**Product**
An air-driven glove for the right hand that closes and opens the fingers of people relearning to use them after a stroke or injury. It is used at home and in clinics.

**Customer**
- We supply a large maker of rehabilitation pump units, who sells glove and unit as a set.
- 20,000 gloves a year.
- Price at most €40 with hose. The customer asks for 3% off each year.

**What it must do**
- Move each finger on its own: closed by at least 75° in total, and back to straight.
- Take 5 s a stroke, six cycles a minute.
- Hold a 0.1 kg training object at each fingertip's pad.
- Last two years of two 15-minute sessions a day.
- Leave the fingers free when the air is vented.

**Fit and comfort**
- Reference hand: 80 mm across the knuckles. Index, middle and ring finger measure 99 to 105 mm from knuckle to tip; little finger and thumb 70 to 73 mm.
- Wrists up to 20 mm larger round.
- Nothing hard on the palm side, so that objects can be gripped.
- At most 25 mm high over the fingers' backs.
- At most 300 g with hose, and 200 g without it.

**Pump unit (existing)**
- Five sockets of 5.8 mm bore in a row at 7 mm pitch, with a catch at each side for latches 5 and 6 mm high.
- -60 to +120 kPa, relief valve at 140 kPa, 5 L/min.
- Stands up to 0.9 m from the hand.

**Handling**
- A 25 N tug on the hose must not pull it out.
- The cloth must be washable, with the air parts taken off and put back.

**Design reasoning**

**What the fingers ask for**

The training object weighs 0.98 N. On the middle finger its pad lies about 84 mm from the knuckle, so the knuckle needs 0.98 × 0.084 = 0.082 N·m, besides the finger's own weight. The duty is 6 × 15 × 2 × 730 = 131,000 cycles. The unit gives pressure and suction, so one actuator can both close and open a finger.

**Folds on the back of the finger**

The palm must stay free of hard parts, so the drive lies on the back. Pressure lengthens it, the cloth beneath cannot follow, and the finger curls.

A welded cloth bladder would be cheap, but it collapses under suction and cannot pull the finger open. Bellows push and pull. One long bellows from knuckle to fingertip would span about 77 mm unsupported. Resistance to bowing falls with length squared, so it would have about a twentieth of that of a 17 mm one.

I therefore use one short bellows over each driven joint, with rigid connectors between. From the middle of the first bellows to the end of the fingertip's cap, a chain of three takes 7 + 16 + 14 + 16 + 17.4 + 14.5 = 85 mm. Index, middle and ring finger have that length and get three bellows each; little finger and thumb, at 70 to 73 mm, get two. That makes 13 bellows on five air lines.

**Diameter against height**

The bellows is 14.5 mm across with necks of 8.8 mm bore, a mean of 11.65 mm. At 120 kPa it pushes 106.6 mm² × 0.12 = 12.8 N. Its axis stands 9.5 mm over the cloth, and the thrust returns through the middle of the 2 mm cloth, so the lever is 10.5 mm and the torque 0.13 N·m.

An 11 mm bellows with the same folds and cloth clearance gives 6.3 N on 8.75 mm, or 0.055 N·m, which is too little. A 20 mm one stands over 27 mm high with its cloth and band, above the limit.

Bending a joint by 30° draws 18.5 mm × 0.52 = 9.7 mm from the bellows. I estimate that about 9.7 N of push remains there, or 0.10 N·m. Suction gives 6.4 N about the joint itself, 18.5 mm below: 0.12 N·m to open a straight finger.

**A bellows that survives suction**

The bellows are black silicone of 80 Shore A, injection moulded over straight ribbed cores. Blow moulding would thin the crests, where the wall is stretched most. Flanks are about 0.5 mm thick, and crests and roots are round, for the cycles. The core's ribs stretch the roots by 49% as the part is stripped off.

The eight short bellows have eight folds and a 0.8 mm web with a 4 mm hole in the middle root, which keeps them round under suction. The five at the fingertips have ten folds and a closed end, with thicker roots and crests instead of a web. All are moulded straight, so a vented glove leaves the finger straight.

**Air joints that come apart**

Gluing silicone to the connectors would make washing and repair hard. Instead each open neck, of 8.8 mm bore, is pushed onto a 9.6 mm bead of an acetal nipple, and seals by 9% of stretch. A connector above and a seat below then close round the neck as 10.3 mm jaws, and the collar cannot slip out.

The connector snaps onto two hooks of the seat. Each hook bends 0.4 mm on a 5 mm stem 1 mm thick: 1.5 × 1 × 0.4 / 25 = 2.4% strain, which acetal takes for occasional opening. The caps at the fingertips have bevelled ends, and two inner ribs that bear on the hooks against the bellows' thrust.

**One set of mouldings for five fingers**

The price rules out connectors made for each finger. One connector and one anchor seat serve 13 places, which is 260,000 of each a year and pays for injection moulds. Differences between fingers go into the cloth, where a new steel-rule die is cheap. Seats, connectors, caps, nipples and plug are acetal; hub and plug lid are ABS.

**Cloth that is hinge and anchor**

The body is loop-faced stretch cloth shaped over a form, so hook tape holds the hub anywhere on it. The fingers' backs are 2 mm neoprene, die cut. One panel for all four fingers would have to follow chains that point and roll differently, so each joint has its own panel. The panels lap like shingles, and the middle seats are sewn through the laps.

Elastic bands 12 mm wide hold the middle seats down on the finger, and stretch-cloth pockets hold the fingertips. A strap crosses the palm. Two flaps close under the wrist, with about 23 mm of spare flap beyond the hook patch.

**Five lines to one plug**

Five loose tubes would tangle. I buy a 1.2 m polyurethane ribbon with five 3 mm bores and split its ends, so no line has a joint between plug and finger. Ribs in hub and plug pinch it by 0.35 mm from each side.

The plug's O-rings have 1.5 mm cord in a radial gap of (5.8 - 3.55) / 2 = 1.125 mm, a squeeze of 25%. Its latches are 5 and 6 mm high, so it goes in one way only.

A long finger and its bore hold about 14 mL at -60 kPa and 17 mL at +120 kPa. Filling five takes some 0.16 L of free air, or 1.9 L/min over 5 s.

**Sew first, then air**

All sewing comes first. Each chain of nipples and bellows is pushed together in the open, laid in its seats and shut in by its connectors. Plug and hub are closed on the hose separately. The hub is pressed onto the glove, the tubes are pushed on, and each line is leak tested. For washing, tubes and hub come off, and a thin blade in the grooves frees the connectors.

**Check against the brief**

The model below still lacks the changes called for under 75° of closing, 0.1 kg and larger wrists; it can't be released until all three are in.

- Separate fingers: met, with five lines.
- 75° of closing: estimated at 90° on the long fingers and 85° on little finger and thumb, to be tested. Missed when ring and little finger close together: they touch at about 45% of the little finger's stroke, and run in turn each would get only three cycles a minute instead of six. Their fingertips meet, not their chains, so the little finger's chain must be aimed to close it beside the ring finger instead of toward it; it may then lean more, or crowd the ring finger's chain at the knuckle.
- Back to straight, and free when vented: to be tested. Suction and the straight moulding draw the finger open, but vented bellows still resist bending as soft springs.
- 5 s a stroke: to be tested. The 1.5 mm barb bores hardly throttle 0.4 L/min a line, but the pump gives less than its 5 L/min against pressure; its flow curve must be asked of the customer.
- 0.1 kg: missed by estimate. On a finger held straight the bellows bow from about 77 kPa and give an estimated 0.086 N·m against 0.082, with nothing left for the finger's own weight. Stiffer folds would shorten the stroke, so the long fingers' knuckle bellows must be kept from bowing in another way; whether that gives the full 0.13 N·m, and what height it adds, are to be tested.
- Two years' cycles, and 140 kPa: to be tested on first mouldings.
- Height: met with the bellows in line, about 22 mm over the finger with both cloth layers and the band; how much higher a bowed one stands is to be tested.
- Nothing hard on the palm side: met, only cloth, elastic and hook tape lie there.
- Mass: about 260 g, and 170 g without hose; met by estimate.
- Reference hand: to be tested. The body is 74 mm wide at its front edge, and the pockets end a few millimetres short of the fingertips, so the cloth must stretch.
- Larger wrists: met in length only, 23 mm; when let out by 20 mm, the hook patch overhangs the tapering flap by about 4 mm and bares its hooks to the skin, so the flap's end must be widened.
- Reach: met, about 1.1 m of ribbon after the split ends.
- 25 N tug: to be tested. The hub's ribs grip the hose with an estimated 30 N; the hub's hook tape and the plug's ribs and latches must hold as well.
- Socket row: met, with five 5.6 mm nozzles at 7 mm pitch for the 5.8 mm bores.
- Catches: the latches' heights are met at 5 and 6 mm; the catches' spacing and depth aren't given, and must be had from the customer before release.
- Washing: the air parts come off and go back, but freeing 18 connectors and caps is slow; whether hooks, collars and tubes still hold and seal after many washes is to be tested.
- Price: not costed, so neither €40 nor the yearly 3% off is shown; both must be worked out before release. Shared mouldings, die-cut cloth and the absence of electronics on the hand serve it.

One more open point: chains lean up to 15° on the arched hand, so a quarter of their torque acts sideways and the bands must take it; a trial on the hand must show that they keep the chains from tipping, or they must be made wider.

design.py (build123d, millimetres) builds the pieces and their assembly, and ends with product, the parts list, where each made piece names the folder of its shop programs. Its other words: bodies: what moves as one, the first standing still; joins: how the copies of a body hold; joints: a tree, each at 0 in the pose drawn; cables: drawn only; order: each copy with the way it comes from, and how far; show: about six seconds of the product at work; stands: false if it is held, hung or bolted down; mounted: what a wall, door or bench holds; slings: cloth or cord fast to two bodies; yearly: how many are made in a year; spec: the ratings, loads, sizes and flows of such a product; drives: what moves each axis; tools: tool points with their payload. Part 1 of 2:

FILE: design.py
"""Pneumatic hand rehabilitation glove, right hand, at the suction end of its stroke."""
import functools
import math

from build123d import *


# ---- Bellows chains. A chain's x runs to the fingertip, its z away from the finger.
LINK_L, LINK_W = 16, 14.5
AXIS_H = 9.5  # of the air passage over the cloth
SIDE_DRAFT, END_DRAFT = 0.6, 2
SKIRT_T, JAW_T = 1.3, 1.2  # a connector's side walls, and its end walls, which are the upper jaws on the bellows' necks
CAP_TOP_L, CAP_FOOT_L = 9.5, 14.5
CAP_RIB = (1, 0.8)  # thickness and depth of the two ribs that hold a cap against its bellows' thrust

# A bellows is moulded straight, with its folds open, so that the vented glove leaves the fingers straight.
# Where a chain curves, it is drawn straight still, with its necks aslant in their jaws
BELLOWS_D, FOLD_PITCH = 14.5, 1.7
BELLOWS = {"Finger bellows": 8, "Tip bellows": 10}
BORE_D = 8.8  # of the necks
# The bore at the roots, which stretches by 49% over the core's ribs; a fold's thickness along the radius at its root and its crest
FOLDS = {"Finger bellows": (BORE_D, 0.6, 0.7), "Tip bellows": (8.5, 0.75, 0.9)}
BRACE_BORE, BRACE_T = 4, 0.8  # a web in the finger bellows' middle root keeps it round under suction
CREST_W, ROOT_W = 1.2, 0.25  # of a fold at its round crest, and of the gap at its round root
NECK_D, NECK_L, COLLAR_D, COLLAR_L, COLLAR_EDGE = 10.4, 3.8, 11, 2, 0.3  # the collar lies behind the jaws
HEAD_D = 11.6  # what lies behind the jaws at a chain's two ends: the inlet nipple's shoulder, and the tip bellows' solid collar
END_GAP = 0.2  # between the last fold and its connector
JAW_D, BEAD_D, BEAD_X = 10.3, 9.6, (1.8, 3)  # a collar seals by its own stretch on the nipple's bead, and the jaws shut it in
NOSE_D, NOSE_X = 8.9, (-1.2, -0.1, 1.3)  # the jaws press a neck lightly on the nipple's nose: its tip, and the ends of its straight part
STEM_D, STOP_D, STOP_X, NIPPLE_BORE = 8, 10.6, (3.9, 4.8), 6
KEEL_L, KEEL_T, KEEL_FOOT = (4, 3), 1.2, 0.4  # of a nipple: length at root and tip; thickness; its tip over the cloth

SEAT_L, SEAT_W, SEAT_T = 13, 15.5, 1.5
HOOK_L, HOOK_T, HOOK_BARB, HOOK_HEAD = 6, 1, 0.5, 1.7
HOOK_Z = 6.5  # of the barb over the cloth: a stem of 5 gives 0.4, a strain of 2.4%
SEW_D, SEW_PITCH = 1.5, (8, 7)
PLAY, SLACK = 0.1, 0.2  # a side where a part gives, and where two mouldings must pass

# Start of each chain's axis; its yaw, pitch and roll; at each bellows, its backward bend and the part of it that is sway to the thumb's side.
CHAINS = {
    "index": ((60, 26, 103), (17, 0, -13), ((0, 0), (15, -5), (15, -8))),
    "middle": ((64.5, 9.5, 106), (6, 2, -5), ((0, 0), (15, -7), (15, 12))),
    "ring": ((64, -15.5, 102.5), (-6, 2, 19), ((0, 0), (15, 3), (15, 2))),
    "little": ((64.5, -32.5, 89.5), (-17, 0, 45), ((15, -5), (15, 2))),
    "thumb": ((32, 47.5, 51), (0, -12, -90), ((15, 0), (15, 0))),
}
FLEXION = {"knuckle": 60, "middle": 60, "end": 45}  # from straight
# The back of the hand is arched, so that a chain leans a little on its finger: 97% of its torque bends the joint, and the bands take the rest.
JOINT_ROLL = {"index": 14, "middle": 5, "ring": -15, "little": -15, "thumb": 0}
JOINT_DEPTH = {"knuckle": 7, "middle": 7, "end": 6}  # of the pivots under the cloth; a knuckle lies 3 deeper, and its skin slides over it

# ---- Cloth. Body, flaps and the strap's root are faced with loop pile, on which hook tape grips anywhere.
CLOTH_T, LINING_T, TAPE_T = 2, 1, 1
CURL_R = 36  # of the cloth under a bellows that leans back
THREAD_D, STITCH_PITCH, STITCH_W = 0.3, 2.4, 2
SEAM = -1.5  # where black meets blue, from the second connector
# The back of the fingers is cut in one panel for each joint, not one for all four fingers
# The panels lie like shingles, each under the one before it, and a seat is sewn through both layers of each lap.
HEEL, LAP, UNDER = -1.5, 15, -5  # from a seat: a tab's rear edge on the body; the edges of a lap's upper and lower layer
# Corners of each panel: the seat they are measured from, x, y, radius.
TONGUE = [(1, SEAM, -7, 0), (1, LAP, -7, 0), (1, LAP, 7, 0), (1, SEAM, 7, 0)]  # of a black tab, under the second seat
TABS = {
    "index": [(0, HEEL, -8.5, 2), (1, SEAM, -13.5, 0), *TONGUE, (1, SEAM, 22, 3), (0, 16, 22, 0), (0, 10, 7.5, 0), (0, HEEL, 7.5, 2)],
    "middle": [(0, HEEL, -10, 2), (1, SEAM, -15, 0), *TONGUE, (1, SEAM, 8, 0), (0, HEEL, 7, 2)],
    "ring": [(0, HEEL, -8.5, 2), (1, SEAM, -10.5, 0), *TONGUE, (1, SEAM, 13, 0), (0, HEEL, 11.5, 2)],
    "little": [(0, HEEL, -10, 2), (1, SEAM, -11, 0), *TONGUE, (1, SEAM, 11, 0), (0, HEEL, 8, 2)],
    "thumb": [(0, -14, -12, 4), (0, 6, -12, 0), (0, 10, -8.5, 0), (1, SEAM, -11, 0), *TONGUE, (1, SEAM, 12, 0), (0, -14, 8, 4)],
}
PANELS = {
    "index": [(1, UNDER, -13, 0), (1, 32, -18, 0), (2, 3, -12.5, 2), (2, LAP, -13, 0), (2, LAP, 12, 0), (1, UNDER, 12, 0)],
    "middle": [(1, UNDER, -14.5, 0), (1, 33, -20.5, 0), (2, 3, -14, 4), (2, LAP, -14, 0), (2, LAP, 12.5, 0), (1, UNDER, 8, 0)],
    "ring": [(1, UNDER, -10, 0), (1, 16, -18.5, 0), (1, 17, -9, 2), (2, LAP, -9.5, 0), (2, LAP, 13.5, 0), (1, UNDER, 13, 0)],
}
WEB_X = {"index": SEAM, "middle": 32, "ring": 33}  # where a panel's free edge ends on the thumb's side
POCKETS = {"Finger pocket": (27, 32, 14), "Large pocket": (31, 37, 15), "Small pocket": (23, 32, 13)}  # width, length, depth
POCKET_SEAM, POCKET_RAKE = 2.5, 0.5  # the rim that is overlocked to the panel; how fast the underside runs back from the fingertip
# Each fingertip: its pocket; the pocket's mouth from the cap, and its skew; the corners of the panel behind it.
TIPS = {
    "index": ("Finger pocket", (-3.5, -1.5, -2), [(2, UNDER, 11.5, 0), (2, UNDER, -12, 0)]),
    "middle": ("Large pocket", (-2.5, -1, 4), [(2, UNDER, 11.5, 0), (2, UNDER, -13.5, 0)]),
    "ring": ("Finger pocket", (-3.5, 2, 1), [(2, UNDER, 13, 0), (2, UNDER, -8.5, 0)]),
    "little": ("Small pocket", (0.5, 5, -15), [(1, 15, 12, 0), (1, UNDER, 11, 0), (1, UNDER, -10.5, 0)]),
    "thumb": ("Large pocket", (-1, 0, 0), [(1, UNDER, 12, 0), (1, UNDER, -11, 0)]),
}
INDEX_SIDE = (7.6, 70, 4)  # the index tab rolls down the hand's side: from y, angle, radius
# An elastic band under each middle seat goes round the finger, and holds the chain down on it.
# Its ends come up through a slot and are turned out inside the lap, so that the finger's pull can't peel them off
BAND = (17, 15.5)  # width and depth inside, before a finger stretches it
BAND_X, BAND_W, BAND_R = LINK_L / 2, 12, 3  # from the seat; its width; its upper corners
BAND_GAP, BAND_END, SLOT_W = 0.5, 4, 3  # between its two ends; what each lies in the lap, where it presses a quarter into both layers
BAND_SLOT = [(BAND_X + x * (BAND_W + BAND_GAP) / 2, y * SLOT_W / 2, 0.5) for x, y in ((-1, -1), (1, -1), (1, 1), (-1, 1))]

# The back of the hand: x, then y and z from the little finger's side over to the thumb's.
RIM_Z, RIM_NEAR, RIM_FAR = 68, -30, 38
BACK = [
    (-26, (-29, 77), (-25, 86), (-19.5, 92), (-12, 97), (-1, 100), (14, 99), (24, 94), (32.5, 86), (37, 77)),
    (-4, (-29, 77), (-25, 86), (-19.5, 92), (-12, 96), (-1, 99), (14, 100), (24, 95.5), (32.5, 87), (37, 77)),
    (18, (-29, 76), (-25, 84), (-19.5, 89), (-12, 92), (-1, 95), (14, 97), (24, 94.5), (32.5, 87), (37, 77)),
    (40, (-29, 76), (-25, 82.5), (-19.5, 87), (-12, 90), (-1, 92.5), (14, 93.5), (24, 91.5), (33.5, 87), (37.5, 79)),
    (60, (-29, 76), (-24.5, 82.5), (-19.5, 87.5), (-12, 91.5), (-1, 94.5), (14, 94), (24, 91.5), (33.5, 88), (37.5, 79)),
    (80, (-33, 76), (-28, 82), (-22, 87.5), (-13.5, 92), (-2, 95.5), (17, 94), (28, 91.5), (37.5, 88), (40.5, 79)),
]
BACK_PLAN = [(0, -37), (78, -37), (78, 46), (-24, 46), (-23, 30), (-5, 0), (0, -18)]
CUFF_SEAM = (2.5, 5.5)  # the zigzag runs between these x
CUFF_R, THENAR_R, CUFF_DROP, ALLOWANCE = 25, 6, 3, 6  # the two flaps close under the wrist
PATCHES = {"Cuff patch": (28, 26), "Hook patch": (18, 14)}  # hook tape
PATCH_R = 3
# The strap crosses the palm, comes up through the thumb's web, and is folded back to the wrist.
STRAP_W, STRAP_X, STRAP_Z, STRAP_END_X = 22, 55, 90.5, -11  # its middle at the palm and behind the fold; its free end
PALM_Z, PALM_R, FOLD_R = 58, 8, 2
ROOT_LAP, ROOT_STEP = 6, 40  # the strap's root is sewn on the body's side and steps out to meet the strap: height, angle
ROOT_PLAN = [(-24, 0, 0), (9, 0, 0), (15, 14, 0), (15, 28, 3), (-5, 28, 0), (-10.5, 39, 1), (-15, 29, 10), (-24, 17, 6)]  # x, and up from the rim
LABEL = (38, 9, 0.5)  # sewn by its root to the strap's end, it lies over the fold

# ---- Hub. Its x points to the fingers.
HUB_AT = Pos(15, 7.5, 97.5) * Rot(0, 0, 21) * Rot(0, 11, 0) * Rot(9, 0, 0)
HUB_H, HUB_WALL, HUB_DRAFT, HUB_EDGE = 14, 1.6, 1.5, 1
HUB_PLAN = [(-17, 14.7, 3), (-8.5, 15, 8), (-2, 25.5, 7), (15, 21, 9), (17.5, 0, 60)]  # one half: x, y, radius
AIR_Z = 6.5
CLAMP_X, SPLIT_X = (-3, 1), -2  # the ribs that grip the hose between the two screws, and where it is split into its five tubes
RIB_T, PINCH, LIP = 1.1, 0.35, (1.1, 1.5)
SCREW_AT, SCREW_D, SCREW_L, PILOT_D = (1, 18), 2.2, 9.5, 1.7
BOSS_D, WELL_D, WELL_H, BOSS_Z = 4.8, 4.8, 2.2, 3.5
HUB_PAD = [(-15, 12.5, 3), (-7, 12.5, 4), (-1.5, 23.5, 4), (13.5, 19, 7), (15.5, 0, 60)]  # hook tape under the hub and over its screws, one half

# ---- Air lines. One ribbon hose runs from the plug to the five chains without a joint.
TUBE_D, TUBE_BORE = 5, 3
HOSE_PITCH, HOSE_WEB = 5.2, 1.6
TAIL_D, TAIL_BORE, TAIL_L, BARB_H = 3.3, 1.5, 6.5, 0.25  # barbed tails for 5 x 3 tube
# Each finger's bore of the hose, and where and at what angle its tube leaves the hub.
OUTLETS = {"index": (1, (15.5, 8), 6), "middle": (0, (16.5, -2), -14), "ring": (-1, (15, -11.5), -35), "little": (-2, (11.5, -19), -61),
           "thumb": (2, (10.5, 21), 84)}
THUMB_DROP, THUMB_DIP = 1, 12  # its tube leaves lower and heads down, so that it bends gently
THUMB_ROUTE = [(18, 41.5, 95), (17.5, 42, 79), (15.5, 45, 64)]
HOSE_ROUTE = [(-14, -4, 109.5), (-24, -11, 107.5), (-34, -21, 103.5), (-40, -30, 96), (-42, -35, 84), (-42, -36, 68), (-41, -32, 46)]
WRIST_AXIS = (4, 68)
# The hose is 1.2 m long. Its run to the pump unit lies doubled and coiled under the hand
COIL_ROUTE, PLUG_ROUTE = [(-40, -16, 28), (-35, 5, 17), (-16, 19.5, 14)], [(60, 112, 11.5)]
COIL_AT, COIL_R, COIL_PITCH, COIL_HALVES = (28, 66), 15, 5.4, 3  # its middle; its least radius; half turns of each strand
PLUG_XY = (128, 112)
PORT_PITCH, NOZZLE_D, NOZZLE_L = 7, 5.6, 9
TRAY, PLUG_WALL = (36, 34.4, 6), 1.6  # length, and the room inside
PLUG_CLAMP_X, PLUG_SPLIT_X = (-34.5, -30), -26
PLUG_SCREW_AT, PLUG_SCREW_L = (-32, 16), 6.5
ORING_D, ORING_T, GROOVE_D, GROOVE_W, GROOVE_X = 3.5, 1.5, 3.55, 2, 6.5
WINDOW_W = 4.6  # under each of the plug's barbs
LATCH_X, LATCH_GAP, LATCH_T, LATCH_BARB = -22, 1.2, 1.8, 0.8
LATCH_H = (5, 6)  # unlike, so that the plug goes in one way only
GRIP_X, GRIP_H, FLARE = (-3, -6, -9, -12), 0.8, (-15, 2.4)  # ribs on each latch, and the flare behind them

SKIRT_Z = SEAT_T - AXIS_H
PORTS = range(-2, 3)
SCREWS = [(SCREW_AT[0], side * SCREW_AT[1]) for side in (-1, 1)]
PLUG_SCREWS = [(PLUG_SCREW_AT[0], side * PLUG_SCREW_AT[1]) for side in (-1, 1)]
HOSE_W = TUBE_D + (len(PORTS) - 1) * HOSE_PITCH
PLUG_AT = Pos(*PLUG_XY, TRAY[2] / 2 + PLUG_WALL)
ON_FLOOR = (Align.CENTER, Align.CENTER, Align.MIN)


# ---- Where things lie
def joint_turn(bend, sway):
    """The turn from one connector to the next."""
    lift = math.acos(min(1, math.cos(math.radians(bend)) / math.cos(math.radians(sway))))
    return Rot(0, -math.degrees(lift), 0) * Rot(0, 0, sway)


def bellows_of(finger):
    return ["Finger bellows"] * (len(CHAINS[finger][2]) - 1) + ["Tip bellows"]


def span(kind):
    """A bellows' length from the middle of one pair of jaws to the next."""
    return BELLOWS[kind] * FOLD_PITCH + 2 * END_GAP + JAW_T


@functools.cache
def links(finger):
    """The places of a chain's connectors, from base to cap."""
    start, (yaw, pitch, roll), bends = CHAINS[finger]
    places = [Pos(*start) * Rot(0, 0, yaw) * Rot(0, -pitch, 0) * Rot(roll, 0, 0)]
    for kind, bend in zip(bellows_of(finger), bends):
        turn = joint_turn(*bend)
        chord = (Plane(turn).x_dir + Vector(1, 0, 0)).normalized() * span(kind)
        places.append(places[-1] * Pos(LINK_L - JAW_T / 2, 0, 0) * Pos(chord) * turn * Pos(-JAW_T / 2, 0, 0))
    return places


def soles(finger):
    """The cloth's face under each connector."""
    return [place * Pos(0, 0, -AXIS_H) for place in links(finger)]


def cloth_place(finger, seat):
    """Where the panel that starts at a seat lies: a tab right under its seat, the others under the panel before."""
    return soles(finger)[seat] * Pos(0, 0, -CLOTH_T if seat else 0)


def bellows_places(kind):
    """Each bellows lies with its collars centred on their beads."""
    places, bead = [], sum(BEAD_X) / 2
    for finger in CHAINS:
        for name, before, after in zip(bellows_of(finger), links(finger), links(finger)[1:]):
            start, end = point(before, LINK_L - bead), point(after, bead)
            if name == kind:
                places.append(Plane((start + end) / 2, x_dir=end - start, y_dir=Plane(before).y_dir).location * Pos(-span(kind) / 2, 0, 0))
    return places


def band_places(finger):
    return [cloth_place(finger, seat) * Pos(BAND_X, 0, LINING_T / 2) * Rot(0, 0, 90) for seat in range(1, len(links(finger)) - 1)]


def point(place, x=0, y=0, z=0):
    return (place * Pos(x, y, z)).position


def pocket_place(finger):
    x, y, skew = TIPS[finger][1]
    return soles(finger)[-1] * Pos(x, y, -CLOTH_T) * Rot(0, 0, skew)


def outline(corners):
    """A flat face through corners (x, y, radius)."""
    with BuildSketch(mode=Mode.PRIVATE) as sketch:
        Polygon(*[c[:2] for c in corners], align=None)
        for x, y, radius in corners:
            if radius:
                fillet(sketch.vertices().sort_by_distance((x, y, 0))[0], radius)
    face = sketch.sketch.face()
    return face if face.normal_at().Z > 0 else -face


def curve(points, first, last):
    """Smooth arcs through points, which leave and arrive in the given directions."""
    points = [Vector(p) for p in points]
    ways = [first, *[((c - b).normalized() + (b - a).normalized()).normalized() for a, b, c in zip(points, points[1:], points[2:])], last]
    return [Edge.make_bezier(a, a + u * (b - a).length * 0.36, b - v * (b - a).length * 0.36, b) for a, b, u, v in zip(points, points[1:], ways, ways[1:])]


def turned(profile):
    """A profile of (x, radius) turned about X; a third number rounds that corner."""
    return Solid.revolve(outline([(*corner, 0)[:3] for corner in profile]), 360, Axis.X)


# ---- Bellows. Its origin lies in the first pair of jaws.
FIRST_FOLD = END_GAP + JAW_T / 2


def folded(kind, root, crest, root_w, crest_w, start, end):
    """One skin of a bellows, filled: round crests and roots between straight flanks, and the corners that close each end."""
    with BuildPart(mode=Mode.PRIVATE) as part:
        with BuildSketch():
            with BuildLine():
                last = Polyline(*start) @ 1
                for k in range(BELLOWS[kind]):
                    for x, r, half in [(k, root, -root_w / 2), (k + 0.5, crest, crest_w / 2)][k == 0:]:
                        x = FIRST_FOLD + x * FOLD_PITCH
                        Line(last, (x - abs(half), r - half))
                        last = ThreePointArc((x - abs(half), r - half), (x, r), (x + abs(half), r - half)) @ 1
                Polyline(last, *end, start[0])
            make_face()
        revolve(axis=Axis.X)
    return part.part


def turned_round(kind, corners):
    """The corners of a bellows' first end, as they lie at its other end."""
    return [(span(kind) - x, r) for x, r in corners[::-1]]


def neck_outside(collar_d):
    end, neck, collar = FIRST_FOLD - NECK_L, NECK_D / 2, collar_d / 2
    return [(end, 0), (end, collar - COLLAR_EDGE), (end + COLLAR_EDGE, collar), (end + COLLAR_L - 0.15, collar), (end + COLLAR_L, neck),
            (FIRST_FOLD + ROOT_W / 2, neck)]


def bellows_outside(kind):
    far = turned_round(kind, neck_outside(HEAD_D if kind == "Tip bellows" else COLLAR_D))
    root_d, root_t, _ = FOLDS[kind]
    return folded(kind, root_d / 2 + root_t, BELLOWS_D / 2, ROOT_W, CREST_W, neck_outside(COLLAR_D), far)


def bellows_core(kind, beyond=0):
    """The room inside, and that far beyond its necks. The tip bellows' far neck is solid, and closes the chain."""
    end, bore, flank = FIRST_FOLD - NECK_L - beyond, BORE_D / 2, FIRST_FOLD + CREST_W / 2
    corners = [(end, 0), (end, bore), (flank - 0.25, bore), (flank, bore + 0.25)]
    far = turned_round(kind, [(flank, 0)] if kind == "Tip bellows" else corners)
    root_d, _, crest_t = FOLDS[kind]
    with BuildPart(mode=Mode.PRIVATE) as room:
        add(folded(kind, root_d / 2, BELLOWS_D / 2 - crest_t, CREST_W, ROOT_W, corners, far))
        if kind == "Finger bellows":
            with BuildSketch(Plane.YZ.offset(span(kind) / 2)):
                Circle(BELLOWS_D / 2)
                Circle(BRACE_BORE / 2, mode=Mode.SUBTRACT)
            extrude(amount=BRACE_T / 2, both=True, mode=Mode.SUBTRACT)
    return room.part


def bellows(kind):
    with BuildPart() as part:
        add(bellows_outside(kind))
        add(bellows_core(kind), mode=Mode.SUBTRACT)
    return part.part


def make_finger_bellows():
    return bellows("Finger bellows")


def make_tip_bellows():
    return bellows("Tip bellows")


# ---- Nipples. A collar is pushed up on the bead, in the open, until it meets the stop
def tail(root, way):
    """The profile of a barbed tail for 5 x 3 tube, standing on x = root."""
    r, bore = TAIL_D / 2, TAIL_BORE / 2
    return [(root + way * x, y) for x, y in [(0, bore), (0, r), (TAIL_L - 2.6, r), (TAIL_L - 2.5, r + BARB_H), (TAIL_L, r - 0.15), (TAIL_L, bore)]]


def spigot():
    """The profile of a nipple's front end, from its stop to its tip."""
    nose, bead, stem = NOSE_D / 2, BEAD_D / 2, STEM_D / 2
    corners = [(STOP_X[1], stem, 0), (STOP_X[1], STOP_D / 2, 0), (STOP_X[0], STOP_D / 2, 0), (STOP_X[0], nose, 0),
               (BEAD_X[1], bead, 0.3), (BEAD_X[0], bead, 0.3), (NOSE_X[2], nose, 0.3), (NOSE_X[1], nose, 0),
               (NOSE_X[0], stem, 0), (NOSE_X[0], NIPPLE_BORE / 2 + 0.15, 0)]
    return [(LINK_L - x, r, radius) for x, r, radius in corners]


def keel():
    """It stands in the seat's slot, where it centres the beads between the jaws and keeps the nipple from turning."""
    edge = [(KEEL_L[0] / 2, 0.5 - STEM_D / 2, 0), (KEEL_L[1] / 2, KEEL_FOOT - AXIS_H, 0.5)]
    blade = outline([(LINK_L / 2 + x, z, r) for x, z, r in edge + [(-x, z, r) for x, z, r in edge[::-1]]])
    return Solid.extrude(Plane.XZ.offset(-KEEL_T / 2) * blade, (0, -KEEL_T, 0))


def make_nipple():
    front = spigot()
    with BuildPart() as part:
        add(turned([(LINK_L - x, r, radius) for x, r, radius in front[::-1]] + front + [(LINK_L / 2, NIPPLE_BORE / 2)]))
        add(keel())
    return part.part


INLET_FLOOR = 2.6  # where the inlet's wide bore ends


def inlet_bore():
    return turned([(-TAIL_L, 0), (-TAIL_L, TAIL_BORE / 2), (INLET_FLOOR + 1, TAIL_BORE / 2 + 0.1), (INLET_FLOOR + 1, 0)])


def make_inlet_nipple():
    """Its boss fills the rear jaws of a chain's first connector, and its shoulder bears on them."""
    boss, shoulder, behind = JAW_D / 2 - PLAY, HEAD_D / 2, JAW_T + SLACK
    with BuildPart() as part:
        add(turned([(0, TAIL_BORE / 2), (0, boss, 0.4), (behind, boss), (behind, shoulder), (behind + 1, shoulder), (behind + 1, STEM_D / 2, 0.4),
                    *spigot(), (INLET_FLOOR, NIPPLE_BORE / 2, 0.5), (INLET_FLOOR, TAIL_BORE / 2)]))
        add(turned(tail(0, -1)))
        add(keel())
        add(inlet_bore(), mode=Mode.SUBTRACT)
    return part.part


# ---- Connectors, caps and seats. A connector snaps down on its seat, and the two shut the collars in on their nipple.
HOOK_Y = LINK_W / 2 - SKIRT_T - PLAY  # the outer face of a hook's stem
CAP_GROOVE = (LINK_L + HOOK_L) / 2 + PLAY  # where a cap's grooves end
BEVEL = Plane((CAP_FOOT_L, 0, SKIRT_Z), x_dir=(0, 1, 0), z_dir=(LINK_W / 2 - SKIRT_Z, 0, CAP_FOOT_L - CAP_TOP_L))


def arch(side, end, cap=False):
    """A connector's body, that far inside its sides and its ends: round on top, flat at the sides."""
    half, lean = LINK_W / 2 - side, math.radians(END_DRAFT)
    foot = half - SKIRT_Z * math.tan(math.radians(SIDE_DRAFT))
    with BuildPart(mode=Mode.PRIVATE) as part:
        with BuildSketch(Plane.YZ.offset(-1)):
            with BuildLine():
                ThreePointArc((half, 0), (0, half), (-half, 0))
                Polyline((-half, 0), (-foot, SKIRT_Z), (foot, SKIRT_Z), (half, 0))
            make_face()
        extrude(amount=LINK_L + 2)
        front = BEVEL.offset(-end) if cap else Plane((LINK_L - end, 0, 0), z_dir=(math.cos(lean), 0, math.sin(lean)))
        for plane in (Plane((end, 0, 0), z_dir=(-math.cos(lean), 0, math.sin(lean))), front):
            split(bisect_by=plane, keep=Keep.BOTTOM)
        if cap or side:
            fillet(part.faces().filter_by(front)[0].edges().sort_by(Axis.Z)[1:], 0.5)
    return part.part


def jaw_gap(x):
    """The opening in a connector's end: half round over the neck, and below that as wide as the seat's saddle."""
    half = LINK_W / 2 - SKIRT_T
    foot = half - SKIRT_Z * math.tan(math.radians(SIDE_DRAFT))
    with BuildPart(mode=Mode.PRIVATE) as room:
        with BuildSketch(Plane.YZ.offset(x)):
            Polygon((-foot, SKIRT_Z), (foot, SKIRT_Z), (half, 0), (-half, 0), align=None)
            Circle(JAW_D / 2)
        extrude(amount=2 * JAW_T, both=True)
    return room.part


def hook_groove(side, start, end):
    """The groove inside a skirt, in which a hook catches. A blade pushed into its open end frees the one hook, and the connector swings off the other."""
    low = (Align.MIN, Align.MAX if side > 0 else Align.MIN, Align.MIN)
    return Pos(start, side * (HOOK_Y + HOOK_BARB + PLAY), HOOK_Z - AXIS_H - PLAY / 2) * Box(
        end - start, HOOK_BARB + PLAY + HOOK_T, HOOK_HEAD + 2 * PLAY, align=low, mode=Mode.PRIVATE)


def cap_ribs():
    """They stand behind the hooks, on which they bear when the bellows pushes the cap toward the fingertip."""
    (thick, deep), face = CAP_RIB, (LINK_L - HOOK_L) / 2 - SLACK
    with BuildPart(mode=Mode.PRIVATE) as part:
        with BuildSketch(Plane.XY.offset(SKIRT_Z)):
            with Locations(*[(face - thick / 2, side * (LINK_W / 2 - SKIRT_T)) for side in (-1, 1)]):
                Rectangle(thick, 2 * deep)
        extrude(amount=AXIS_H + JAW_D / 2, taper=-SIDE_DRAFT)
        chamfer(part.edges().group_by(Axis.Z)[0].group_by(Axis.X)[-1], 0.4)
        add(arch(0, 0, cap=True), mode=Mode.INTERSECT)
    return part.part


def hood(cap):
    with BuildPart() as part:
        add(arch(0, 0, cap))
        add(arch(SKIRT_T, JAW_T, cap), mode=Mode.SUBTRACT)
        for x in (0,) if cap else (0, LINK_L):
            add(jaw_gap(x), mode=Mode.SUBTRACT)
        if cap:
            add(cap_ribs())
        for side in (-1, 1):
            add(hook_groove(side, -1, CAP_GROOVE if cap else LINK_L + 1), mode=Mode.SUBTRACT)
    return part.part


def make_connector():
    return hood(cap=False)


def make_tip_cap():
    return hood(cap=True)


def seat_windows(top):
    """The openings under the hooks' barbs."""
    with BuildPart(mode=Mode.PRIVATE) as room:
        with Locations(*[(LINK_L / 2, side * (HOOK_Y + 0.4), 0) for side in (-1, 1)]):
            Box(HOOK_L, 0.8, top, align=ON_FLOOR)
    return room.part


def seat(saddles):
    """Sewn to the cloth like a button. Its saddles are the lower jaws, and its two hooks hold the connector down."""
    inner, tip, top = HOOK_Y - HOOK_T, HOOK_Y + HOOK_BARB, HOOK_Z + HOOK_HEAD
    hook = [(inner - 0.4, SEAT_T), (HOOK_Y, SEAT_T), (HOOK_Y, HOOK_Z), (tip, HOOK_Z), (tip, HOOK_Z + 0.3), (HOOK_Y - 0.1, top), (inner + 0.1, top),
            (inner, SEAT_T + 0.5)]
    saddle_places = [(x, 0) for x in saddles]
    with BuildPart() as part:
        with BuildSketch():
            with Locations((LINK_L / 2, 0)):
                RectangleRounded(SEAT_L, SEAT_W, 1)
            with Locations(*saddle_places):
                Rectangle(JAW_T + 2 * SLACK + 0.4, 2 * HOOK_Y + SLACK / 2)
            with Locations((LINK_L / 2, 0)), GridLocations(*SEW_PITCH, 2, 2):
                Circle(SEW_D / 2, mode=Mode.SUBTRACT)
        extrude(amount=SEAT_T)
        with BuildSketch(Plane.XY.offset(SEAT_T)):
            with Locations(*saddle_places):
                Rectangle(JAW_T + SLACK, 2 * HOOK_Y + SLACK / 2)
        extrude(amount=-SKIRT_Z - PLAY / 2, taper=SIDE_DRAFT)
        with Locations((LINK_L / 2, 0, AXIS_H)):
            Cylinder(JAW_D / 2, 2 * LINK_L, rotation=(0, 90, 0), mode=Mode.SUBTRACT)
        for side in (-1, 1):
            extrude(Plane.YZ.offset(LINK_L / 2) * outline([(side * y, z, 0) for y, z in hook]), HOOK_L / 2, both=True)
        add(seat_windows(SEAT_T), mode=Mode.SUBTRACT)
    return part.part


def make_anchor_seat():
    with BuildPart() as part:
        add(seat([JAW_T / 2, LINK_L - JAW_T / 2]))
        with BuildSketch():
            with Locations((LINK_L / 2, 0)):
                RectangleRounded(KEEL_L[0] - SLACK, KEEL_T + 2 * PLAY, 0.2)
        extrude(amount=SEAT_T, taper=-2, mode=Mode.SUBTRACT)
    return part.part


def make_tip_seat():
    return seat([JAW_T / 2])


# ---- Die-cut cloth. A pattern is its corners, lying face up on z = 0, and its bends: where each starts, angle (+ is up), inside radius.
def bend_width(angle, radius, thick=CLOTH_T):
    return math.radians(abs(angle)) * (radius + thick / 2)


def rolled(angle, radius, thick=CLOTH_T, share=1):
    """Carries the flat cloth, at that share of a bend's width, to where it lies when bent."""
    centre = radius if angle > 0 else -radius - thick
    return Pos(0, 0, centre) * Rot(0, -angle * share, 0) * Pos(-bend_width(angle, radius, thick) * share, 0, -centre)


def across(cloth, x):
    """The y of a flat pattern's two edges at that x."""
    ends = [spot.Y for edge in cloth.outer_wire().edges() for spot in edge.find_intersection_points(Axis((x, -200, 0), (0, 1, 0)))]
    return min(ends), max(ends)


def draped(corners, bends=(), thick=CLOTH_T):
    with BuildPart() as part:
        flat, carried = outline(corners), Pos()
        for start, angle, radius in bends:
            cloth, width = start.inverse() * flat, bend_width(angle, radius, thick)
            add(carried * start * Solid.extrude(cloth.split(Plane.YZ, Keep.BOTTOM), (0, 0, -thick)))
            stops = [0, *sorted({round(v.X, 6) for v in cloth.vertices() if 0.1 < v.X < width - 0.1}), width]
            for first, last in zip(stops, stops[1:]):  # from corner to corner of the pattern
                steps, slices = 3 + round(abs(angle) / 5 * (last - first) / width), []
                for k in range(steps + 1):
                    x = first + (last - first) * k / steps
                    near, far = across(cloth, x)
                    ring = Wire.make_polygon([(x, near, 0), (x, far, 0), (x, far, -thick), (x, near, -thick)])
                    slices.append(carried * start * rolled(angle, radius, thick, x / width) * ring)
                add(Solid.make_loft(slices))
            flat = start * cloth.split(Plane.YZ.offset(width), Keep.TOP)
            carried *= start * rolled(angle, radius, thick) * start.inverse()
        add(carried * Solid.extrude(flat, (0, 0, -thick)))
    return part.part


def in_turn(*steps, thick=CLOTH_T):
    """Square bends, one after the other, each as (flat before it, angle, radius); and where the last one ends."""
    bends, x = [], 0
    for flat, angle, radius in steps:
        bends.append((Pos(x + flat, 0, 0), angle, radius))
        x += flat + bend_width(angle, radius, thick)
    return bends, x


def overlock(place, pattern, start, end):
    """The turning points of the thread along a panel's free edge, anticlockwise from one place on its pattern to another."""
    corners, ((bend, angle, radius),) = pattern
    edge = outline(corners).outer_wire()
    marks = [edge @ (k / 400) for k in range(400)]
    first, last = (min(range(400), key=lambda k: (marks[k] - Vector(*spot[:2])).length) / 400 for spot in (start, end))
    run = (last - first) % 1
    count, spots = round(2 * run * edge.length / STITCH_PITCH), []
    for k in range(count + 1):
        u = (first + run * k / count) % 1
        inward = Vector(0, 0, 1).cross(edge % u) * (STITCH_W * (k % 2) - THREAD_D)
        flat = bend.inverse() * Pos(edge @ u + inward + Vector(0, 0, THREAD_D / 2))
        share = min(max(flat.position.X / bend_width(angle, radius), 0), 1)
        spots.append(((place * bend * rolled(angle, radius, share=share) * flat).position, share))
    return spots


def joint_pattern(finger, seat, corners):
    """The pattern of the panel that runs from a seat to the next, in the first one's frame."""
    ahead = cloth_place(finger, seat).inverse() * soles(finger)[seat + 1]
    normal, bends = Plane(ahead).z_dir, []
    if normal.Z < 0.9999:
        angle = math.degrees(math.acos(normal.Z))
        start = Pos(normal.dot(ahead.position) / normal.X - CURL_R * math.tan(math.radians(angle / 2)), 0, 0)
        bends = [(start, angle, CURL_R)]
        ahead = start * rolled(angle, CURL_R).inverse() * start.inverse() * ahead
    return [(*tuple(point(Pos() if k == seat else ahead, x, y))[:2], radius) for k, x, y, radius in corners], bends


def tab_pattern(finger):
    corners, bends = joint_pattern(finger, 0, TABS[finger])
    y, angle, radius = INDEX_SIDE
    return corners, [(Pos(0, y, 0) * Rot(0, 0, 90), -angle, radius)] if finger == "index" else bends


def panel_pattern(finger):
    return joint_pattern(finger, 1, PANELS[finger])


def fingertip_plan(kind, inset=0):
    """The corners of a panel's round end, from its pocket's mouth."""
    half, length = POCKETS[kind][0] / 2 - inset, POCKETS[kind][1] - inset
    return [(0, -half, 0), (length, -half, half - 0.1), (length, half, half - 0.1), (0, half, 0)]


def tip_pattern(finger):
    pocket, (x, y, skew), behind = TIPS[finger]
    last, mouth = len(links(finger)) - 1, Pos(x, y, 0) * Rot(0, 0, skew)
    return joint_pattern(finger, last - 1, behind + [(last, *tuple(point(mouth, u, v))[:2], r) for u, v, r in fingertip_plan(pocket)])


def finger_hem(finger):
    """The thread round a finger: each turning point, after the number of the phalanx that it lies on."""
    def run(seat, pattern, start, end):
        return [(seat + round(share), spot) for spot, share in overlock(cloth_place(finger, seat), pattern, start, end)]

    *_, (_, _, far, _), (_, _, near, _) = TIPS[finger][2]
    bare = LAP if finger in PANELS else SEAM
    hem = run(len(links(finger)) - 2, tip_pattern(finger), (bare, near), (bare, far))
    if finger in PANELS:
        panel = panel_pattern(finger)
        _, web, _, near, far = panel[0][:5]
        hem = run(1, panel, web, near) + hem + run(1, panel, far, (WEB_X[finger], far[1]))
    return hem


def slotted(pattern):
    """A panel with the slot for its band."""
    with BuildPart() as part:
        add(draped(*pattern))
        extrude(outline(BAND_SLOT), 2 * CLOTH_T, both=True, mode=Mode.SUBTRACT)
    return part.part


def make_index_tab():
    return draped(*tab_pattern("index"))


def make_middle_tab():
    return draped(*tab_pattern("middle"))


def make_ring_tab():
    return draped(*tab_pattern("ring"))


def make_little_tab():
    return draped(*tab_pattern("little"))


def make_thumb_tab():
    return draped(*tab_pattern("thumb"))


def make_index_panel():
    return slotted(panel_pattern("index"))


def make_middle_panel():
    return slotted(panel_pattern("middle"))


def make_ring_panel():
    return slotted(panel_pattern("ring"))


def make_index_tip():
    return slotted(tip_pattern("index"))


def make_middle_tip():
    return slotted(tip_pattern("middle"))


def make_ring_tip():
    return slotted(tip_pattern("ring"))


def make_little_tip():
    return slotted(tip_pattern("little"))


def make_thumb_tip():
    return slotted(tip_pattern("thumb"))


def make_finger_band():
    """From one end, which lies in the lap, back round the slot's edge, round the finger, and up through the slot again."""
    (width, depth), tuck = BAND, (CLOTH_T - LINING_T / 2) / 2
    turn = BAND_GAP / 2 + LINING_T + tuck
    foot, side = width / 2 - BAND_R - turn, depth - width / 2 - BAND_R
    bends, end = in_turn((-turn, -180, tuck), (foot, 90, BAND_R), (side, 180, width / 2), (side, 90, BAND_R), (foot, -180, tuck), thick=LINING_T)
    first, last = -turn - BAND_END, end + BAND_END
    return draped([(first, -BAND_W / 2, 0), (last, -BAND_W / 2, 0), (last, BAND_W / 2, 0), (first, BAND_W / 2, 0)], bends, LINING_T)


def patch_pattern(kind):
    length, width = PATCHES[kind]
    return [(x * length / 2, y * width / 2, PATCH_R) for x, y in ((-1, -1), (1, -1), (1, 1), (-1, 1))], [], TAPE_T


def both_halves(half):
    return half[::-1] + [(x, -y, r) for x, y, r in half[:-1]]


# The flaps are lapped inside the body's rim; their x runs down and round the wrist.
NEAR_FLAP_AT = Plane((0, RIM_NEAR + CLOTH_T, RIM_Z), x_dir=(0, 0, -1), z_dir=(0, -1, 0)).location
FAR_FLAP_AT = Plane((0, RIM_FAR - CLOTH_T, RIM_Z), x_dir=(0, 0, -1), z_dir=(0, 1, 0)).location
CUFF_Z = RIM_Z - CUFF_DROP - CUFF_R + TAPE_T  # of the inner flap's loop face under the wrist
NEAR_FLAP = ([(-ALLOWANCE, 0, 0), (20, 0, 0), (44, -6, 0), (75, -6, 9), (75, 26, 9), (46, 26, 0), (-ALLOWANCE, 72, 0)], [(Pos(CUFF_DROP, 0, 0), -90, CUFF_R)])
FAR_BENDS, FAR_END = in_turn((RIM_Z - CUFF_Z - CLOTH_T - THENAR_R, -90, THENAR_R),
                             (RIM_FAR - RIM_NEAR - 4 * CLOTH_T - THENAR_R - CUFF_R, -45, CUFF_R - CLOTH_T - TAPE_T))
FAR_FLAP = ([(-ALLOWANCE, 23, 0), (-ALLOWANCE, -42, 0), (12, -42, 0), (16, -47, 0), (22, -47, 0), (40, -27, 0), (FAR_END + 7, -25, 5), (FAR_END + 7, -1, 5),
             (40, 9, 0)], FAR_BENDS)
CUFF_PATCH_AT = Pos(10, 10.5, CUFF_Z)

# The strap is sewn inside the outer flap. One patch closes it on the body's side, the other holds its end on the root.
STRAP_AT = NEAR_FLAP_AT * Pos(-ALLOWANCE, STRAP_X, -CLOTH_T)
STRAP_Y = RIM_FAR + TAPE_T  # of its inner face where it comes up
TAIL_Y = STRAP_Y + CLOTH_T + 2 * FOLD_R  # and behind the fold
PALM_BENDS, PALM_END = in_turn((RIM_Z + ALLOWANCE - PALM_Z - PALM_R, -90, PALM_R), (STRAP_Y - RIM_NEAR - 3 * CLOTH_T - 2 * PALM_R, -90, PALM_R))
FOLD_SHIFT = bend_width(180, FOLD_R) / math.sqrt(2)
FOLD_X = PALM_END + STRAP_Z - FOLD_SHIFT - PALM_Z - PALM_R
STRAP_END = FOLD_X + FOLD_SHIFT + STRAP_X - STRAP_END_X
STRAP = ([(0, -STRAP_W / 2, 0), (STRAP_END, -STRAP_W / 2, 3), (STRAP_END, STRAP_W / 2, 3), (0, STRAP_W / 2, 0)],
         PALM_BENDS + [(Pos(FOLD_X, 0, 0) * Rot(0, 0, 45), 180, FOLD_R)])
STRAP_PATCHES = [Pos(x, y, z) * Rot(-90, 0, 0) for x, y, z in ((STRAP_X - 1.5, STRAP_Y, 73), (6, TAIL_Y, 88))]
ROOT_AT = Pos(0, RIM_FAR, RIM_Z) * Rot(90, 0, 0)
ROOT_SLANT = (TAIL_Y - TAPE_T - CLOTH_T - RIM_FAR - (2 * FOLD_R + CLOTH_T) * (1 - math.cos(math.radians(ROOT_STEP)))) / math.sin(math.radians(ROOT_STEP))
ROOT = (ROOT_PLAN, [(Rot(0, 0, 90) * start, angle, radius) for start, angle, radius in in_turn((ROOT_LAP, -ROOT_STEP, FOLD_R), (ROOT_SLANT, ROOT_STEP, FOLD_R))[0]])
LABEL_AT = Pos(20, TAIL_Y - LABEL[2], 86) * Rot(90, 0, 0) * Rot(0, 0, 36)
TAG = ([(0, -LABEL[1] / 2, 0), (LABEL[0], -LABEL[1] / 2, 0.5), (LABEL[0], LABEL[1] / 2, 0.5), (0, LABEL[1] / 2, 0)],
       in_turn((6, 22, 15), (14, -30, 12), thick=LABEL[2])[0], LABEL[2])
PAD = (both_halves(HUB_PAD), [], TAPE_T)


def make_outer_flap():
    return draped(*NEAR_FLAP)


def make_inner_flap():
    return draped(*FAR_FLAP)


def make_cuff_patch():
    return draped(*patch_pattern("Cuff patch"))


def make_hook_patch():
    return draped(*patch_pattern("Hook patch"))


def make_hub_pad():
    return draped(*PAD)


def make_strap():
    return draped(*STRAP)


def make_strap_root():
    return draped(*ROOT)


def make_label():
    return draped(*TAG)


# ---- Cloth that is stretched to shape
@functools.cache
def hand(inset):
    """The back of the hand, that far under the glove's outside."""
    sections = []
    for x, *row in BACK:
        near, far = min(RIM_NEAR, row[0][0] - 1), max(RIM_FAR, row[-1][0] + 0.5)
        up, steps = Vector(0, 0, 1), 24
        over = Wire(curve([(x, y, z) for y, z in [(near, RIM_Z), *row, (far, RIM_Z)]], up, -up))
        spots = [over @ (k / steps) + (over % (k / steps)).cross(Vector(1, 0, 0)) * inset for k in range(steps + 1)]
        top = Edge.make_spline(spots, [way * over.length / steps for way in (up, -up)], parameters=list(range(steps + 1)), scale=False)
        sections.append(Wire([top, Edge.make_line(spots[-1], spots[0])]))
    return Solid.make_loft(sections)


def on_back(ray):
    """Where a ray from inside the hand leaves the glove body, with z square to the cloth."""
    back = hand(0).faces().sort_by(SortBy.AREA)[-1]
    hit, normal = max(back.find_intersection_points(ray), key=lambda found: ray.direction.dot(found[0]))
    return Plane(hit, z_dir=normal if normal.dot(ray.direction) > 0 else -normal)


def cuff_hem():
    """The turning points of the zigzag along the cuff, from the rim up to the hub."""
    rays = [Axis((CUFF_SEAM[k % 2], *WRIST_AXIS), Plane(Rot(88 - 3 * k, 0, 0)).z_dir) for k in range(17)]
    return [on_back(ray).offset(THREAD_D / 2).origin for ray in rays]


def make_glove_body():
    with BuildPart() as part:
        add(hand(0))
        add(hand(CLOTH_T), mode=Mode.SUBTRACT)
        extrude(outline([(x, y, 0) for x, y in BACK_PLAN]), 120, dir=(0, 0, 1), mode=Mode.INTERSECT)
    return part.part


def fingertip(kind, inset):
    """Half a fingertip, hanging from z = 0."""
    width, length, depth = POCKETS[kind]
    r = width / 2 - POCKET_SEAM - inset
    with BuildPart(mode=Mode.PRIVATE) as part:
        with BuildSketch():
            with BuildLine():
                Polyline((length - width / 2, r), (-2, r), (-2, 0), (length - width / 2 + r, 0))
                RadiusArc((length - width / 2 + r, 0), (length - width / 2, r), -r)
            make_face()
        revolve(axis=Axis.X, revolution_arc=-180)
    return part.part.solid().transform_geometry(Matrix([[1, 0, POCKET_RAKE * (depth - inset) / r, 0], [0, 1, 0, 0], [0, 0, (depth - inset) / r, 0]]))


def pocket(kind):
    with BuildPart() as part:
        add(fingertip(kind, 0))
        extrude(outline(fingertip_plan(kind)), LINING_T, dir=(0, 0, -1))
        add(fingertip(kind, LINING_T), mode=Mode.SUBTRACT)
        split(bisect_by=Plane.YZ)
    return part.part


def make_finger_pocket():
    return pocket("Finger pocket")


def make_large_pocket():
    return pocket("Large pocket")


def make_small_pocket():
    return pocket("Small pocket")


# ---- Hub
def hub_plan(inset=0, z=0):
    face = outline(both_halves(HUB_PLAN))
    return Pos(0, 0, z) * (Face(face.outer_wire().offset_2d(-inset)) if inset else face)


def hub_block(inset, top):
    """The cover's drafted body above the base, that far inside its outside."""
    lean = math.tan(math.radians(HUB_DRAFT)) * (top - HUB_WALL)
    with BuildPart(mode=Mode.PRIVATE) as part:
        loft([hub_plan(inset, HUB_WALL), hub_plan(inset + lean, top)], ruled=True)
        fillet(part.faces().sort_by(Axis.Z)[-1].edges(), HUB_EDGE / 2 if inset else HUB_EDGE)
    return part.part


def outlet(finger):
    _, at, angle = OUTLETS[finger]
    return Pos(*at, AIR_Z - (THUMB_DROP if finger == "thumb" else 0)) * Rot(0, 0, angle)


def gates(fingers):
    """Where the hose and these fingers' tubes pass the hub's wall: the place, x outward, and the line's width."""
    return [(Pos(HUB_PLAN[0][0] + HUB_WALL / 2, 0, AIR_Z) * Rot(0, 0, 180), HOSE_W)] + [(outlet(finger), TUBE_D) for finger in fingers]


def notch(place, width, grow):
    """A U-shaped opening up from the hub's underside."""
    half, r = width / 2 + grow, TUBE_D / 2 + grow
    face = outline([(-half - 0.15, -AIR_Z, 0), (half + 0.15, -AIR_Z, 0), (half, r, r - 0.1), (-half, r, r - 0.1)])
    return place * Solid.extrude(Plane.YZ.offset(-3) * face, (7, 0, 0))


def ribs(places, foot, top):
    """The ribs that pinch the hose from one side, and take its pull."""
    with BuildPart(mode=Mode.PRIVATE) as part:
        with BuildSketch(Plane.XY.offset(foot)):
            with Locations(*[(x, 0) for x in places]):
                Rectangle(RIB_T, HOSE_W - 2)
        extrude(amount=top - foot, taper=0.6)
    return part.part


def make_hub_cover():
    ceiling = HUB_H - HUB_WALL
    with BuildPart() as part:
        add(hub_block(0, HUB_H))
        add(hub_block(HUB_WALL, ceiling), mode=Mode.SUBTRACT)
        for place, width in gates(OUTLETS):
            add(notch(place, width, PLAY), mode=Mode.SUBTRACT)
        add(ribs(CLAMP_X, ceiling, AIR_Z + TUBE_D / 2 - PINCH))
        with Locations(*[(x, y, BOSS_Z) for x, y in SCREWS]):
            Cone(BOSS_D / 2 - 0.15, BOSS_D / 2, ceiling - BOSS_Z, align=ON_FLOOR)
            Cone(PILOT_D / 2 + 0.05, PILOT_D / 2 - 0.05, ceiling - BOSS_Z, align=ON_FLOOR, mode=Mode.SUBTRACT)
            Cone(SCREW_D / 2 + 0.1, PILOT_D / 2, 0.4, align=ON_FLOOR, mode=Mode.SUBTRACT)
    return part.part


def screw_wells():
    with BuildPart(mode=Mode.PRIVATE) as room:
        with Locations(*SCREWS):
            Cylinder(WELL_D / 2, WELL_H, align=ON_FLOOR)
    return room.part


def make_hub_base():
    inside, saddle = HUB_WALL + SLACK, AIR_Z - TUBE_D / 2
    with BuildPart() as part:
        extrude(hub_plan(), HUB_WALL, dir=(0, 0, 1))
        extrude(hub_plan(inside, HUB_WALL), LIP[1], dir=(0, 0, 1))
        extrude(hub_plan(inside + LIP[0], HUB_WALL), LIP[1], dir=(0, 0, 1), mode=Mode.SUBTRACT)
        wall = Solid.make_loft([hub_plan(PLAY, HUB_WALL).outer_wire(), hub_plan(2 * PLAY, saddle).outer_wire()], ruled=True)
        wall -= Solid.extrude(hub_plan(inside + 0.5), (0, 0, HUB_H))
        for place, width in gates(finger for finger in OUTLETS if finger != "thumb"):
            add(wall & notch(place, width, -PLAY))
        add(ribs(CLAMP_X, HUB_WALL, saddle + PINCH))
        with Locations(*SCREWS):
            Cylinder(WELL_D / 2 + HUB_WALL, BOSS_Z, align=ON_FLOOR)
            Cylinder(SCREW_D / 2 + 0.15, 2 * BOSS_Z, mode=Mode.SUBTRACT)
        add(screw_wells(), mode=Mode.SUBTRACT)
    return part.part


def tapping_screw(length):
    with BuildPart() as part:
        with BuildSketch(Plane.XZ):
            Polygon((0, -length), (0.2, -length), (SCREW_D / 2, 1.8 - length), (SCREW_D / 2, 0), (2.1, 0), (2.1, 1.1), (1.4, 1.8), (0, 1.8), align=None)
        revolve(axis=Axis.Z)
        with Locations((0, 0, 1.8)):
            Box(2, 0.5, 2, mode=Mode.SUBTRACT)
            Box(0.5, 2, 2, mode=Mode.SUBTRACT)
    return part.part


def make_hub_screw():
    return tapping_screw(SCREW_L)


def make_plug_screw():
    return tapping_screw(PLUG_SCREW_L)


# ---- Hose
WEB_ANGLE = math.degrees(math.asin(HOSE_WEB / TUBE_D))  # where a web meets its tube
STATIONS = 24  # along each run of the hose


def arc(k, radius, start, end):
    """An arc round one of the hose's bores, between two angles, as the poles of a rational curve and their weights."""
    half = math.radians(end - start) / 2
    weight = (1 + 2 * math.cos(half)) / 3
    reach, middle = 2 * radius * math.sin(half) / (3 * weight), Pos(0, k * HOSE_PITCH, 0)
    poles = [point(middle * Rot(angle, 0, 0), 0, radius, z) for angle, z in ((start, 0), (start, reach), (end, -reach), (end, 0))]
    return poles, [1, weight, weight, 1]

def tube_arcs(k):
    """One tube in section: its top and bottom, its left and right between the webs' faces, and its bore."""
    return ([arc(k, TUBE_D / 2, a + WEB_ANGLE, a + 180 - WEB_ANGLE) for a in (0, 180)], [arc(k, TUBE_D / 2, a - WEB_ANGLE, a + WEB_ANGLE) for a in (180, 0)],
            [arc(k, TUBE_BORE / 2, a, a + 180) for a in (0, 180)])


def web_lines(k):
    """The two faces of the web between a tube and the next, in section."""
    (right, _), (left, _) = tube_arcs(k)[1][1], tube_arcs(k + 1)[1][0]
    return [([right[0], left[-1]], [1, 1]), ([right[-1], left[0]], [1, 1])]


def section_edges(place, curves):
    return [place * Edge.make_bezier(*poles, weights=weights) for poles, weights in curves]


def facing(at, ahead, face):
    ahead, face = Vector(ahead).normalized(), Vector(face)
    return Plane(at, x_dir=ahead, z_dir=face - ahead * face.dot(ahead)).location


def carried_along(first, path):
    """Places along a path that follow the first one without twisting."""
    run = [first]
    for k in range(1, STATIONS + 1):
        run.append(facing(path @ (k / STATIONS), path % (k / STATIONS), Plane(run[-1]).z_dir))
    return run


def finger_line(finger):
    """The way of one of the hose's tubes from the split in the hub to its chain's tail."""
    inlet, start = links(finger)[0], point(HUB_AT, SPLIT_X, OUTLETS[finger][0] * HOSE_PITCH, AIR_Z)
    gate = HUB_AT * outlet(finger) * Rot(0, THUMB_DIP if finger == "thumb" else 0, 0)
    ahead, out, home = (Plane(place).x_dir for place in (HUB_AT, gate, inlet))
    route = THUMB_ROUTE if finger == "thumb" else []
    return [*curve([start, gate.position], ahead, out), *curve([gate.position, *route, point(inlet, -TAIL_L)], out, home)]


def port_line(k):
    """The way of one of the hose's tubes from the split in the plug to its port's tail."""
    start, barb, ahead = point(PLUG_AT, PLUG_SPLIT_X, k * HOSE_PITCH), point(PLUG_AT, -TAIL_L, k * PORT_PITCH), Plane(PLUG_AT).x_dir
    return curve([start, barb], ahead, ahead)


def round_wrist(at):
    return Vector(0, at[1] - WRIST_AXIS[0], at[2] - WRIST_AXIS[1]).normalized()


def twisting(first, route, last):
    """Places along a free run of the hose, which twists from the first to the last, gently at both ends and fastest midway."""
    run = carried_along(first, Wire(curve([first.position, *route, last.position], Plane(first).x_dir, Plane(last).x_dir)))
    face = Plane(run[-1].inverse() * last).z_dir
    twist = math.degrees(math.atan2(-face.Y, face.Z))
    return [place * Rot(twist * (1 - math.cos(math.pi * k / STATIONS)) / 2, 0, 0) for k, place in enumerate(run[:-1])] + [last]


def hose_run():
    """The ribbon from hub to plug: its free runs, each a row of places, and the coil's half turns as (place, axis)."""
    split, lead = (HUB_AT * Pos(x, 0, AIR_Z) * Rot(0, 0, 180) for x in (SPLIT_X, HUB_PLAN[0][0] - 2))
    down = (Vector(COIL_ROUTE[0]) - Vector(HOSE_ROUTE[-2])).normalized()
    path, wrist = Wire(curve([lead.position, *HOSE_ROUTE], Plane(lead).x_dir, down)), [lead]
    for k in range(1, 2 * STATIONS + 1):
        u = k / (2 * STATIONS)
        face = round_wrist(tuple(path @ u))
        wrist.append(facing(path @ u, path % u, face + (Plane(lead).z_dir - face) * max(1 - u / 0.3, 0)))
    strand = [(-1) ** (COIL_HALVES - k + 1) * (2 * COIL_R + k * COIL_PITCH) for k in range(COIL_HALVES, -1, -1)]
    crossings = strand + [0] + [-y for y in strand[::-1]]
    place = start = facing((COIL_AT[0], COIL_AT[1] + crossings[0], HOSE_W / 2), (1, 0, 0), (0, 1, 0))
    turns = []
    for a, b in zip(crossings, crossings[1:]):
        centre = Pos(COIL_AT[0], COIL_AT[1] + (a + b) / 2, 0)
        turns.append((place, Axis(centre.position, (0, 0, math.copysign(1, (b - a) * Plane(place).x_dir.X)))))
        place = centre * Rot(0, 0, 180) * centre.inverse() * place
    entry, fan = (PLUG_AT * Pos(x, 0, 0) for x in (-TRAY[0] - 1, PLUG_SPLIT_X))
    return [[split, lead], wrist[:STATIONS + 1], wrist[STATIONS:], twisting(wrist[-1], COIL_ROUTE, start), twisting(place, PLUG_ROUTE, entry), [entry, fan]], turns


def skin(run, curves):
    """The faces that these curves of the section sweep along a row of places."""
    return [Face.make_bezier_surface([[point(place, *pole) for pole in poles] for place in run], [weights] * len(run)) for poles, weights in curves]


def split_end(place, lines):
    """The faces of an end at which the webs stop, and each tube runs on alone."""
    faces = [Face(Wire(section_edges(place, [*web_lines(k), tube_arcs(k)[1][1], tube_arcs(k + 1)[1][0]]))) for k in PORTS[:-1]]
    round_sides, flat_sides, bore = tube_arcs(0)
    for k, line in lines.items():
        run = [place * Pos(0, k * HOSE_PITCH, 0)]
        for path in line:
            run = carried_along(run[-1], path)
            faces += skin(run, round_sides + flat_sides + bore)
        end = run[-1] * Pos(TAIL_L, 0, 0)
        faces += skin([run[-1], end], round_sides + flat_sides + bore)
        faces.append(Face(Wire(section_edges(end, round_sides + flat_sides)), [Wire(section_edges(end, bore))]))
    return faces


def make_hose():
    runs, turns = hose_run()
    section = [tube_arcs(PORTS[0])[1][0], tube_arcs(PORTS[-1])[1][1], *[c for k in PORTS for c in tube_arcs(k)[0] + tube_arcs(k)[2]],
               *[c for k in PORTS[:-1] for c in web_lines(k)]]
    faces = [face for run in runs for face in skin(run, section)]
    faces += [Face.revolve(edge, 180, axis) for place, axis in turns for edge in section_edges(place, section)]
    faces += split_end(HUB_AT * Pos(SPLIT_X, 0, AIR_Z), {OUTLETS[finger][0]: finger_line(finger) for finger in OUTLETS})
    faces += split_end(runs[-1][-1], {k: port_line(k) for k in PORTS})
    with BuildPart() as part:
        add(Solid(Shell(faces)).fix())
    return part.part


# ---- Plug: a tray in which the hose fans out to five ports, and a lid that is screwed down on the hose
TRAY_TOP, TRAY_HALF = TRAY[2] / 2, TRAY[1] / 2 + PLUG_WALL


def tray_plan(z):
    return Pos(0, 0, z) * outline([(x, side * TRAY_HALF, 2) for x, side in ((-TRAY[0], -1), (PLUG_WALL, -1), (PLUG_WALL, 1), (-TRAY[0], 1))])


def tray_room():
    """The room for the hose, which narrows between the screws' bosses."""
    wide, narrow, step = TRAY[1] / 2, HOSE_W / 2 + 3 * SLACK, PLUG_SCREW_AT[0] + BOSS_D / 2
    half = [(-TRAY[0] - 1, narrow, 0), (step, narrow, 1.5), (step, wide, 1), (0, wide, 0.6)]
    with BuildPart(mode=Mode.PRIVATE) as room:
        extrude(Pos(0, 0, TRAY_TOP) * outline([(x, -y, r) for x, y, r in half] + half[::-1]), TRAY[2], dir=(0, 0, -1), taper=0.6)
    return room.part


def barb_windows():
    with BuildPart(mode=Mode.PRIVATE) as room:
        with Locations(*[(0, k * PORT_PITCH, 0) for k in PORTS]):
            Box(TAIL_L, WINDOW_W, TRAY[2], align=(Align.MAX, Align.CENTER, Align.MAX))
    return room.part


def port_bores():
    with BuildPart(mode=Mode.PRIVATE) as room:
        with Locations(*[(0, k * PORT_PITCH, 0) for k in PORTS]):
            add(turned([(-TAIL_L, 0), (-TAIL_L, TAIL_BORE / 2), (0, TAIL_BORE / 2), (PLUG_WALL + NOZZLE_L, TAIL_BORE / 2 + 0.3), (PLUG_WALL + NOZZLE_L, 0)]))
    return room.part


def pilot_holes():
    with BuildPart(mode=Mode.PRIVATE) as room:
        with Locations(*[(x, y, -TRAY_TOP) for x, y in PLUG_SCREWS]):
            Cone(PILOT_D / 2 - 0.05, PILOT_D / 2 + 0.05, TRAY[2], align=ON_FLOOR)
    return room.part


def make_plug():
    """Five nozzles for sockets of 5.8 mm at 7 mm pitch in the pump unit, which squeeze the O-rings by a quarter, and two latches with ribbed pads."""
    r, tip, groove, arm = NOZZLE_D / 2, PLUG_WALL + NOZZLE_L, GROOVE_D / 2, TRAY_HALF + LATCH_GAP
    back = arm + LATCH_T
    grip = [corner for x in GRIP_X for corner in ((x + 1, back, 0), (x, back + GRIP_H, 0.3), (x - 1, back, 0))]
    latch = [(LATCH_X, TRAY_HALF - 0.5, 0), (LATCH_X + 2.4, TRAY_HALF - 0.5, 0), (LATCH_X + 2.4, arm, 0.6), (tip - 1, arm, 0), (tip - 1, back - 0.4, 0),
             (tip - 4, back + LATCH_BARB, 0), (tip - 4, back, 0), *grip, (FLARE[0] + 1, back, 0), (FLARE[0], back + FLARE[1], 0), (FLARE[0] - 1, back + FLARE[1], 0),
             (FLARE[0] - 1, back, 0.6), (LATCH_X, back, 0.5)]
    with BuildPart() as part:
        for way, height in ((1, TRAY_TOP), (-1, TRAY_TOP + PLUG_WALL)):
            extrude(tray_plan(0), height, dir=(0, 0, way), taper=0.6)
        for side, height in zip((-1, 1), LATCH_H):
            extrude(outline([(x, side * y, radius) for x, y, radius in latch]), height / 2, both=True)
        add(tray_room(), mode=Mode.SUBTRACT)
        add(ribs(PLUG_CLAMP_X, -TRAY_TOP, PINCH - TUBE_D / 2))
        add(barb_windows(), mode=Mode.SUBTRACT)
        add(pilot_holes(), mode=Mode.SUBTRACT)
        with Locations(*[(0, k * PORT_PITCH, 0) for k in PORTS]):
            add(turned(tail(0.2, -1)))
            add(turned([(PLUG_WALL / 2, 0), (PLUG_WALL / 2, r), (GROOVE_X - GROOVE_W / 2, r), (GROOVE_X - GROOVE_W / 2, groove), (GROOVE_X + GROOVE_W / 2, groove),
                        (GROOVE_X + GROOVE_W / 2, r), (tip - 1.5, r), (tip, r - 0.6), (tip, 0)]))
        add(port_bores(), mode=Mode.SUBTRACT)
    return part.part


def make_plug_lid():
    with BuildPart() as part:
        extrude(tray_plan(TRAY_TOP), PLUG_WALL, dir=(0, 0, 1))
        fillet(part.faces().sort_by(Axis.Z)[-1].edges(), 0.8)
        add(ribs(PLUG_CLAMP_X, TRAY_TOP, TUBE_D / 2 - PINCH))
        with Locations(*[(x, y, TRAY_TOP) for x, y in PLUG_SCREWS]):
            Cylinder(SCREW_D / 2 + PLAY, PLUG_WALL, align=ON_FLOOR, mode=Mode.SUBTRACT)
    return part.part


def make_o_ring():
    with BuildPart() as part:
        Torus((ORING_D + ORING_T) / 2, ORING_T / 2)
    return part.part
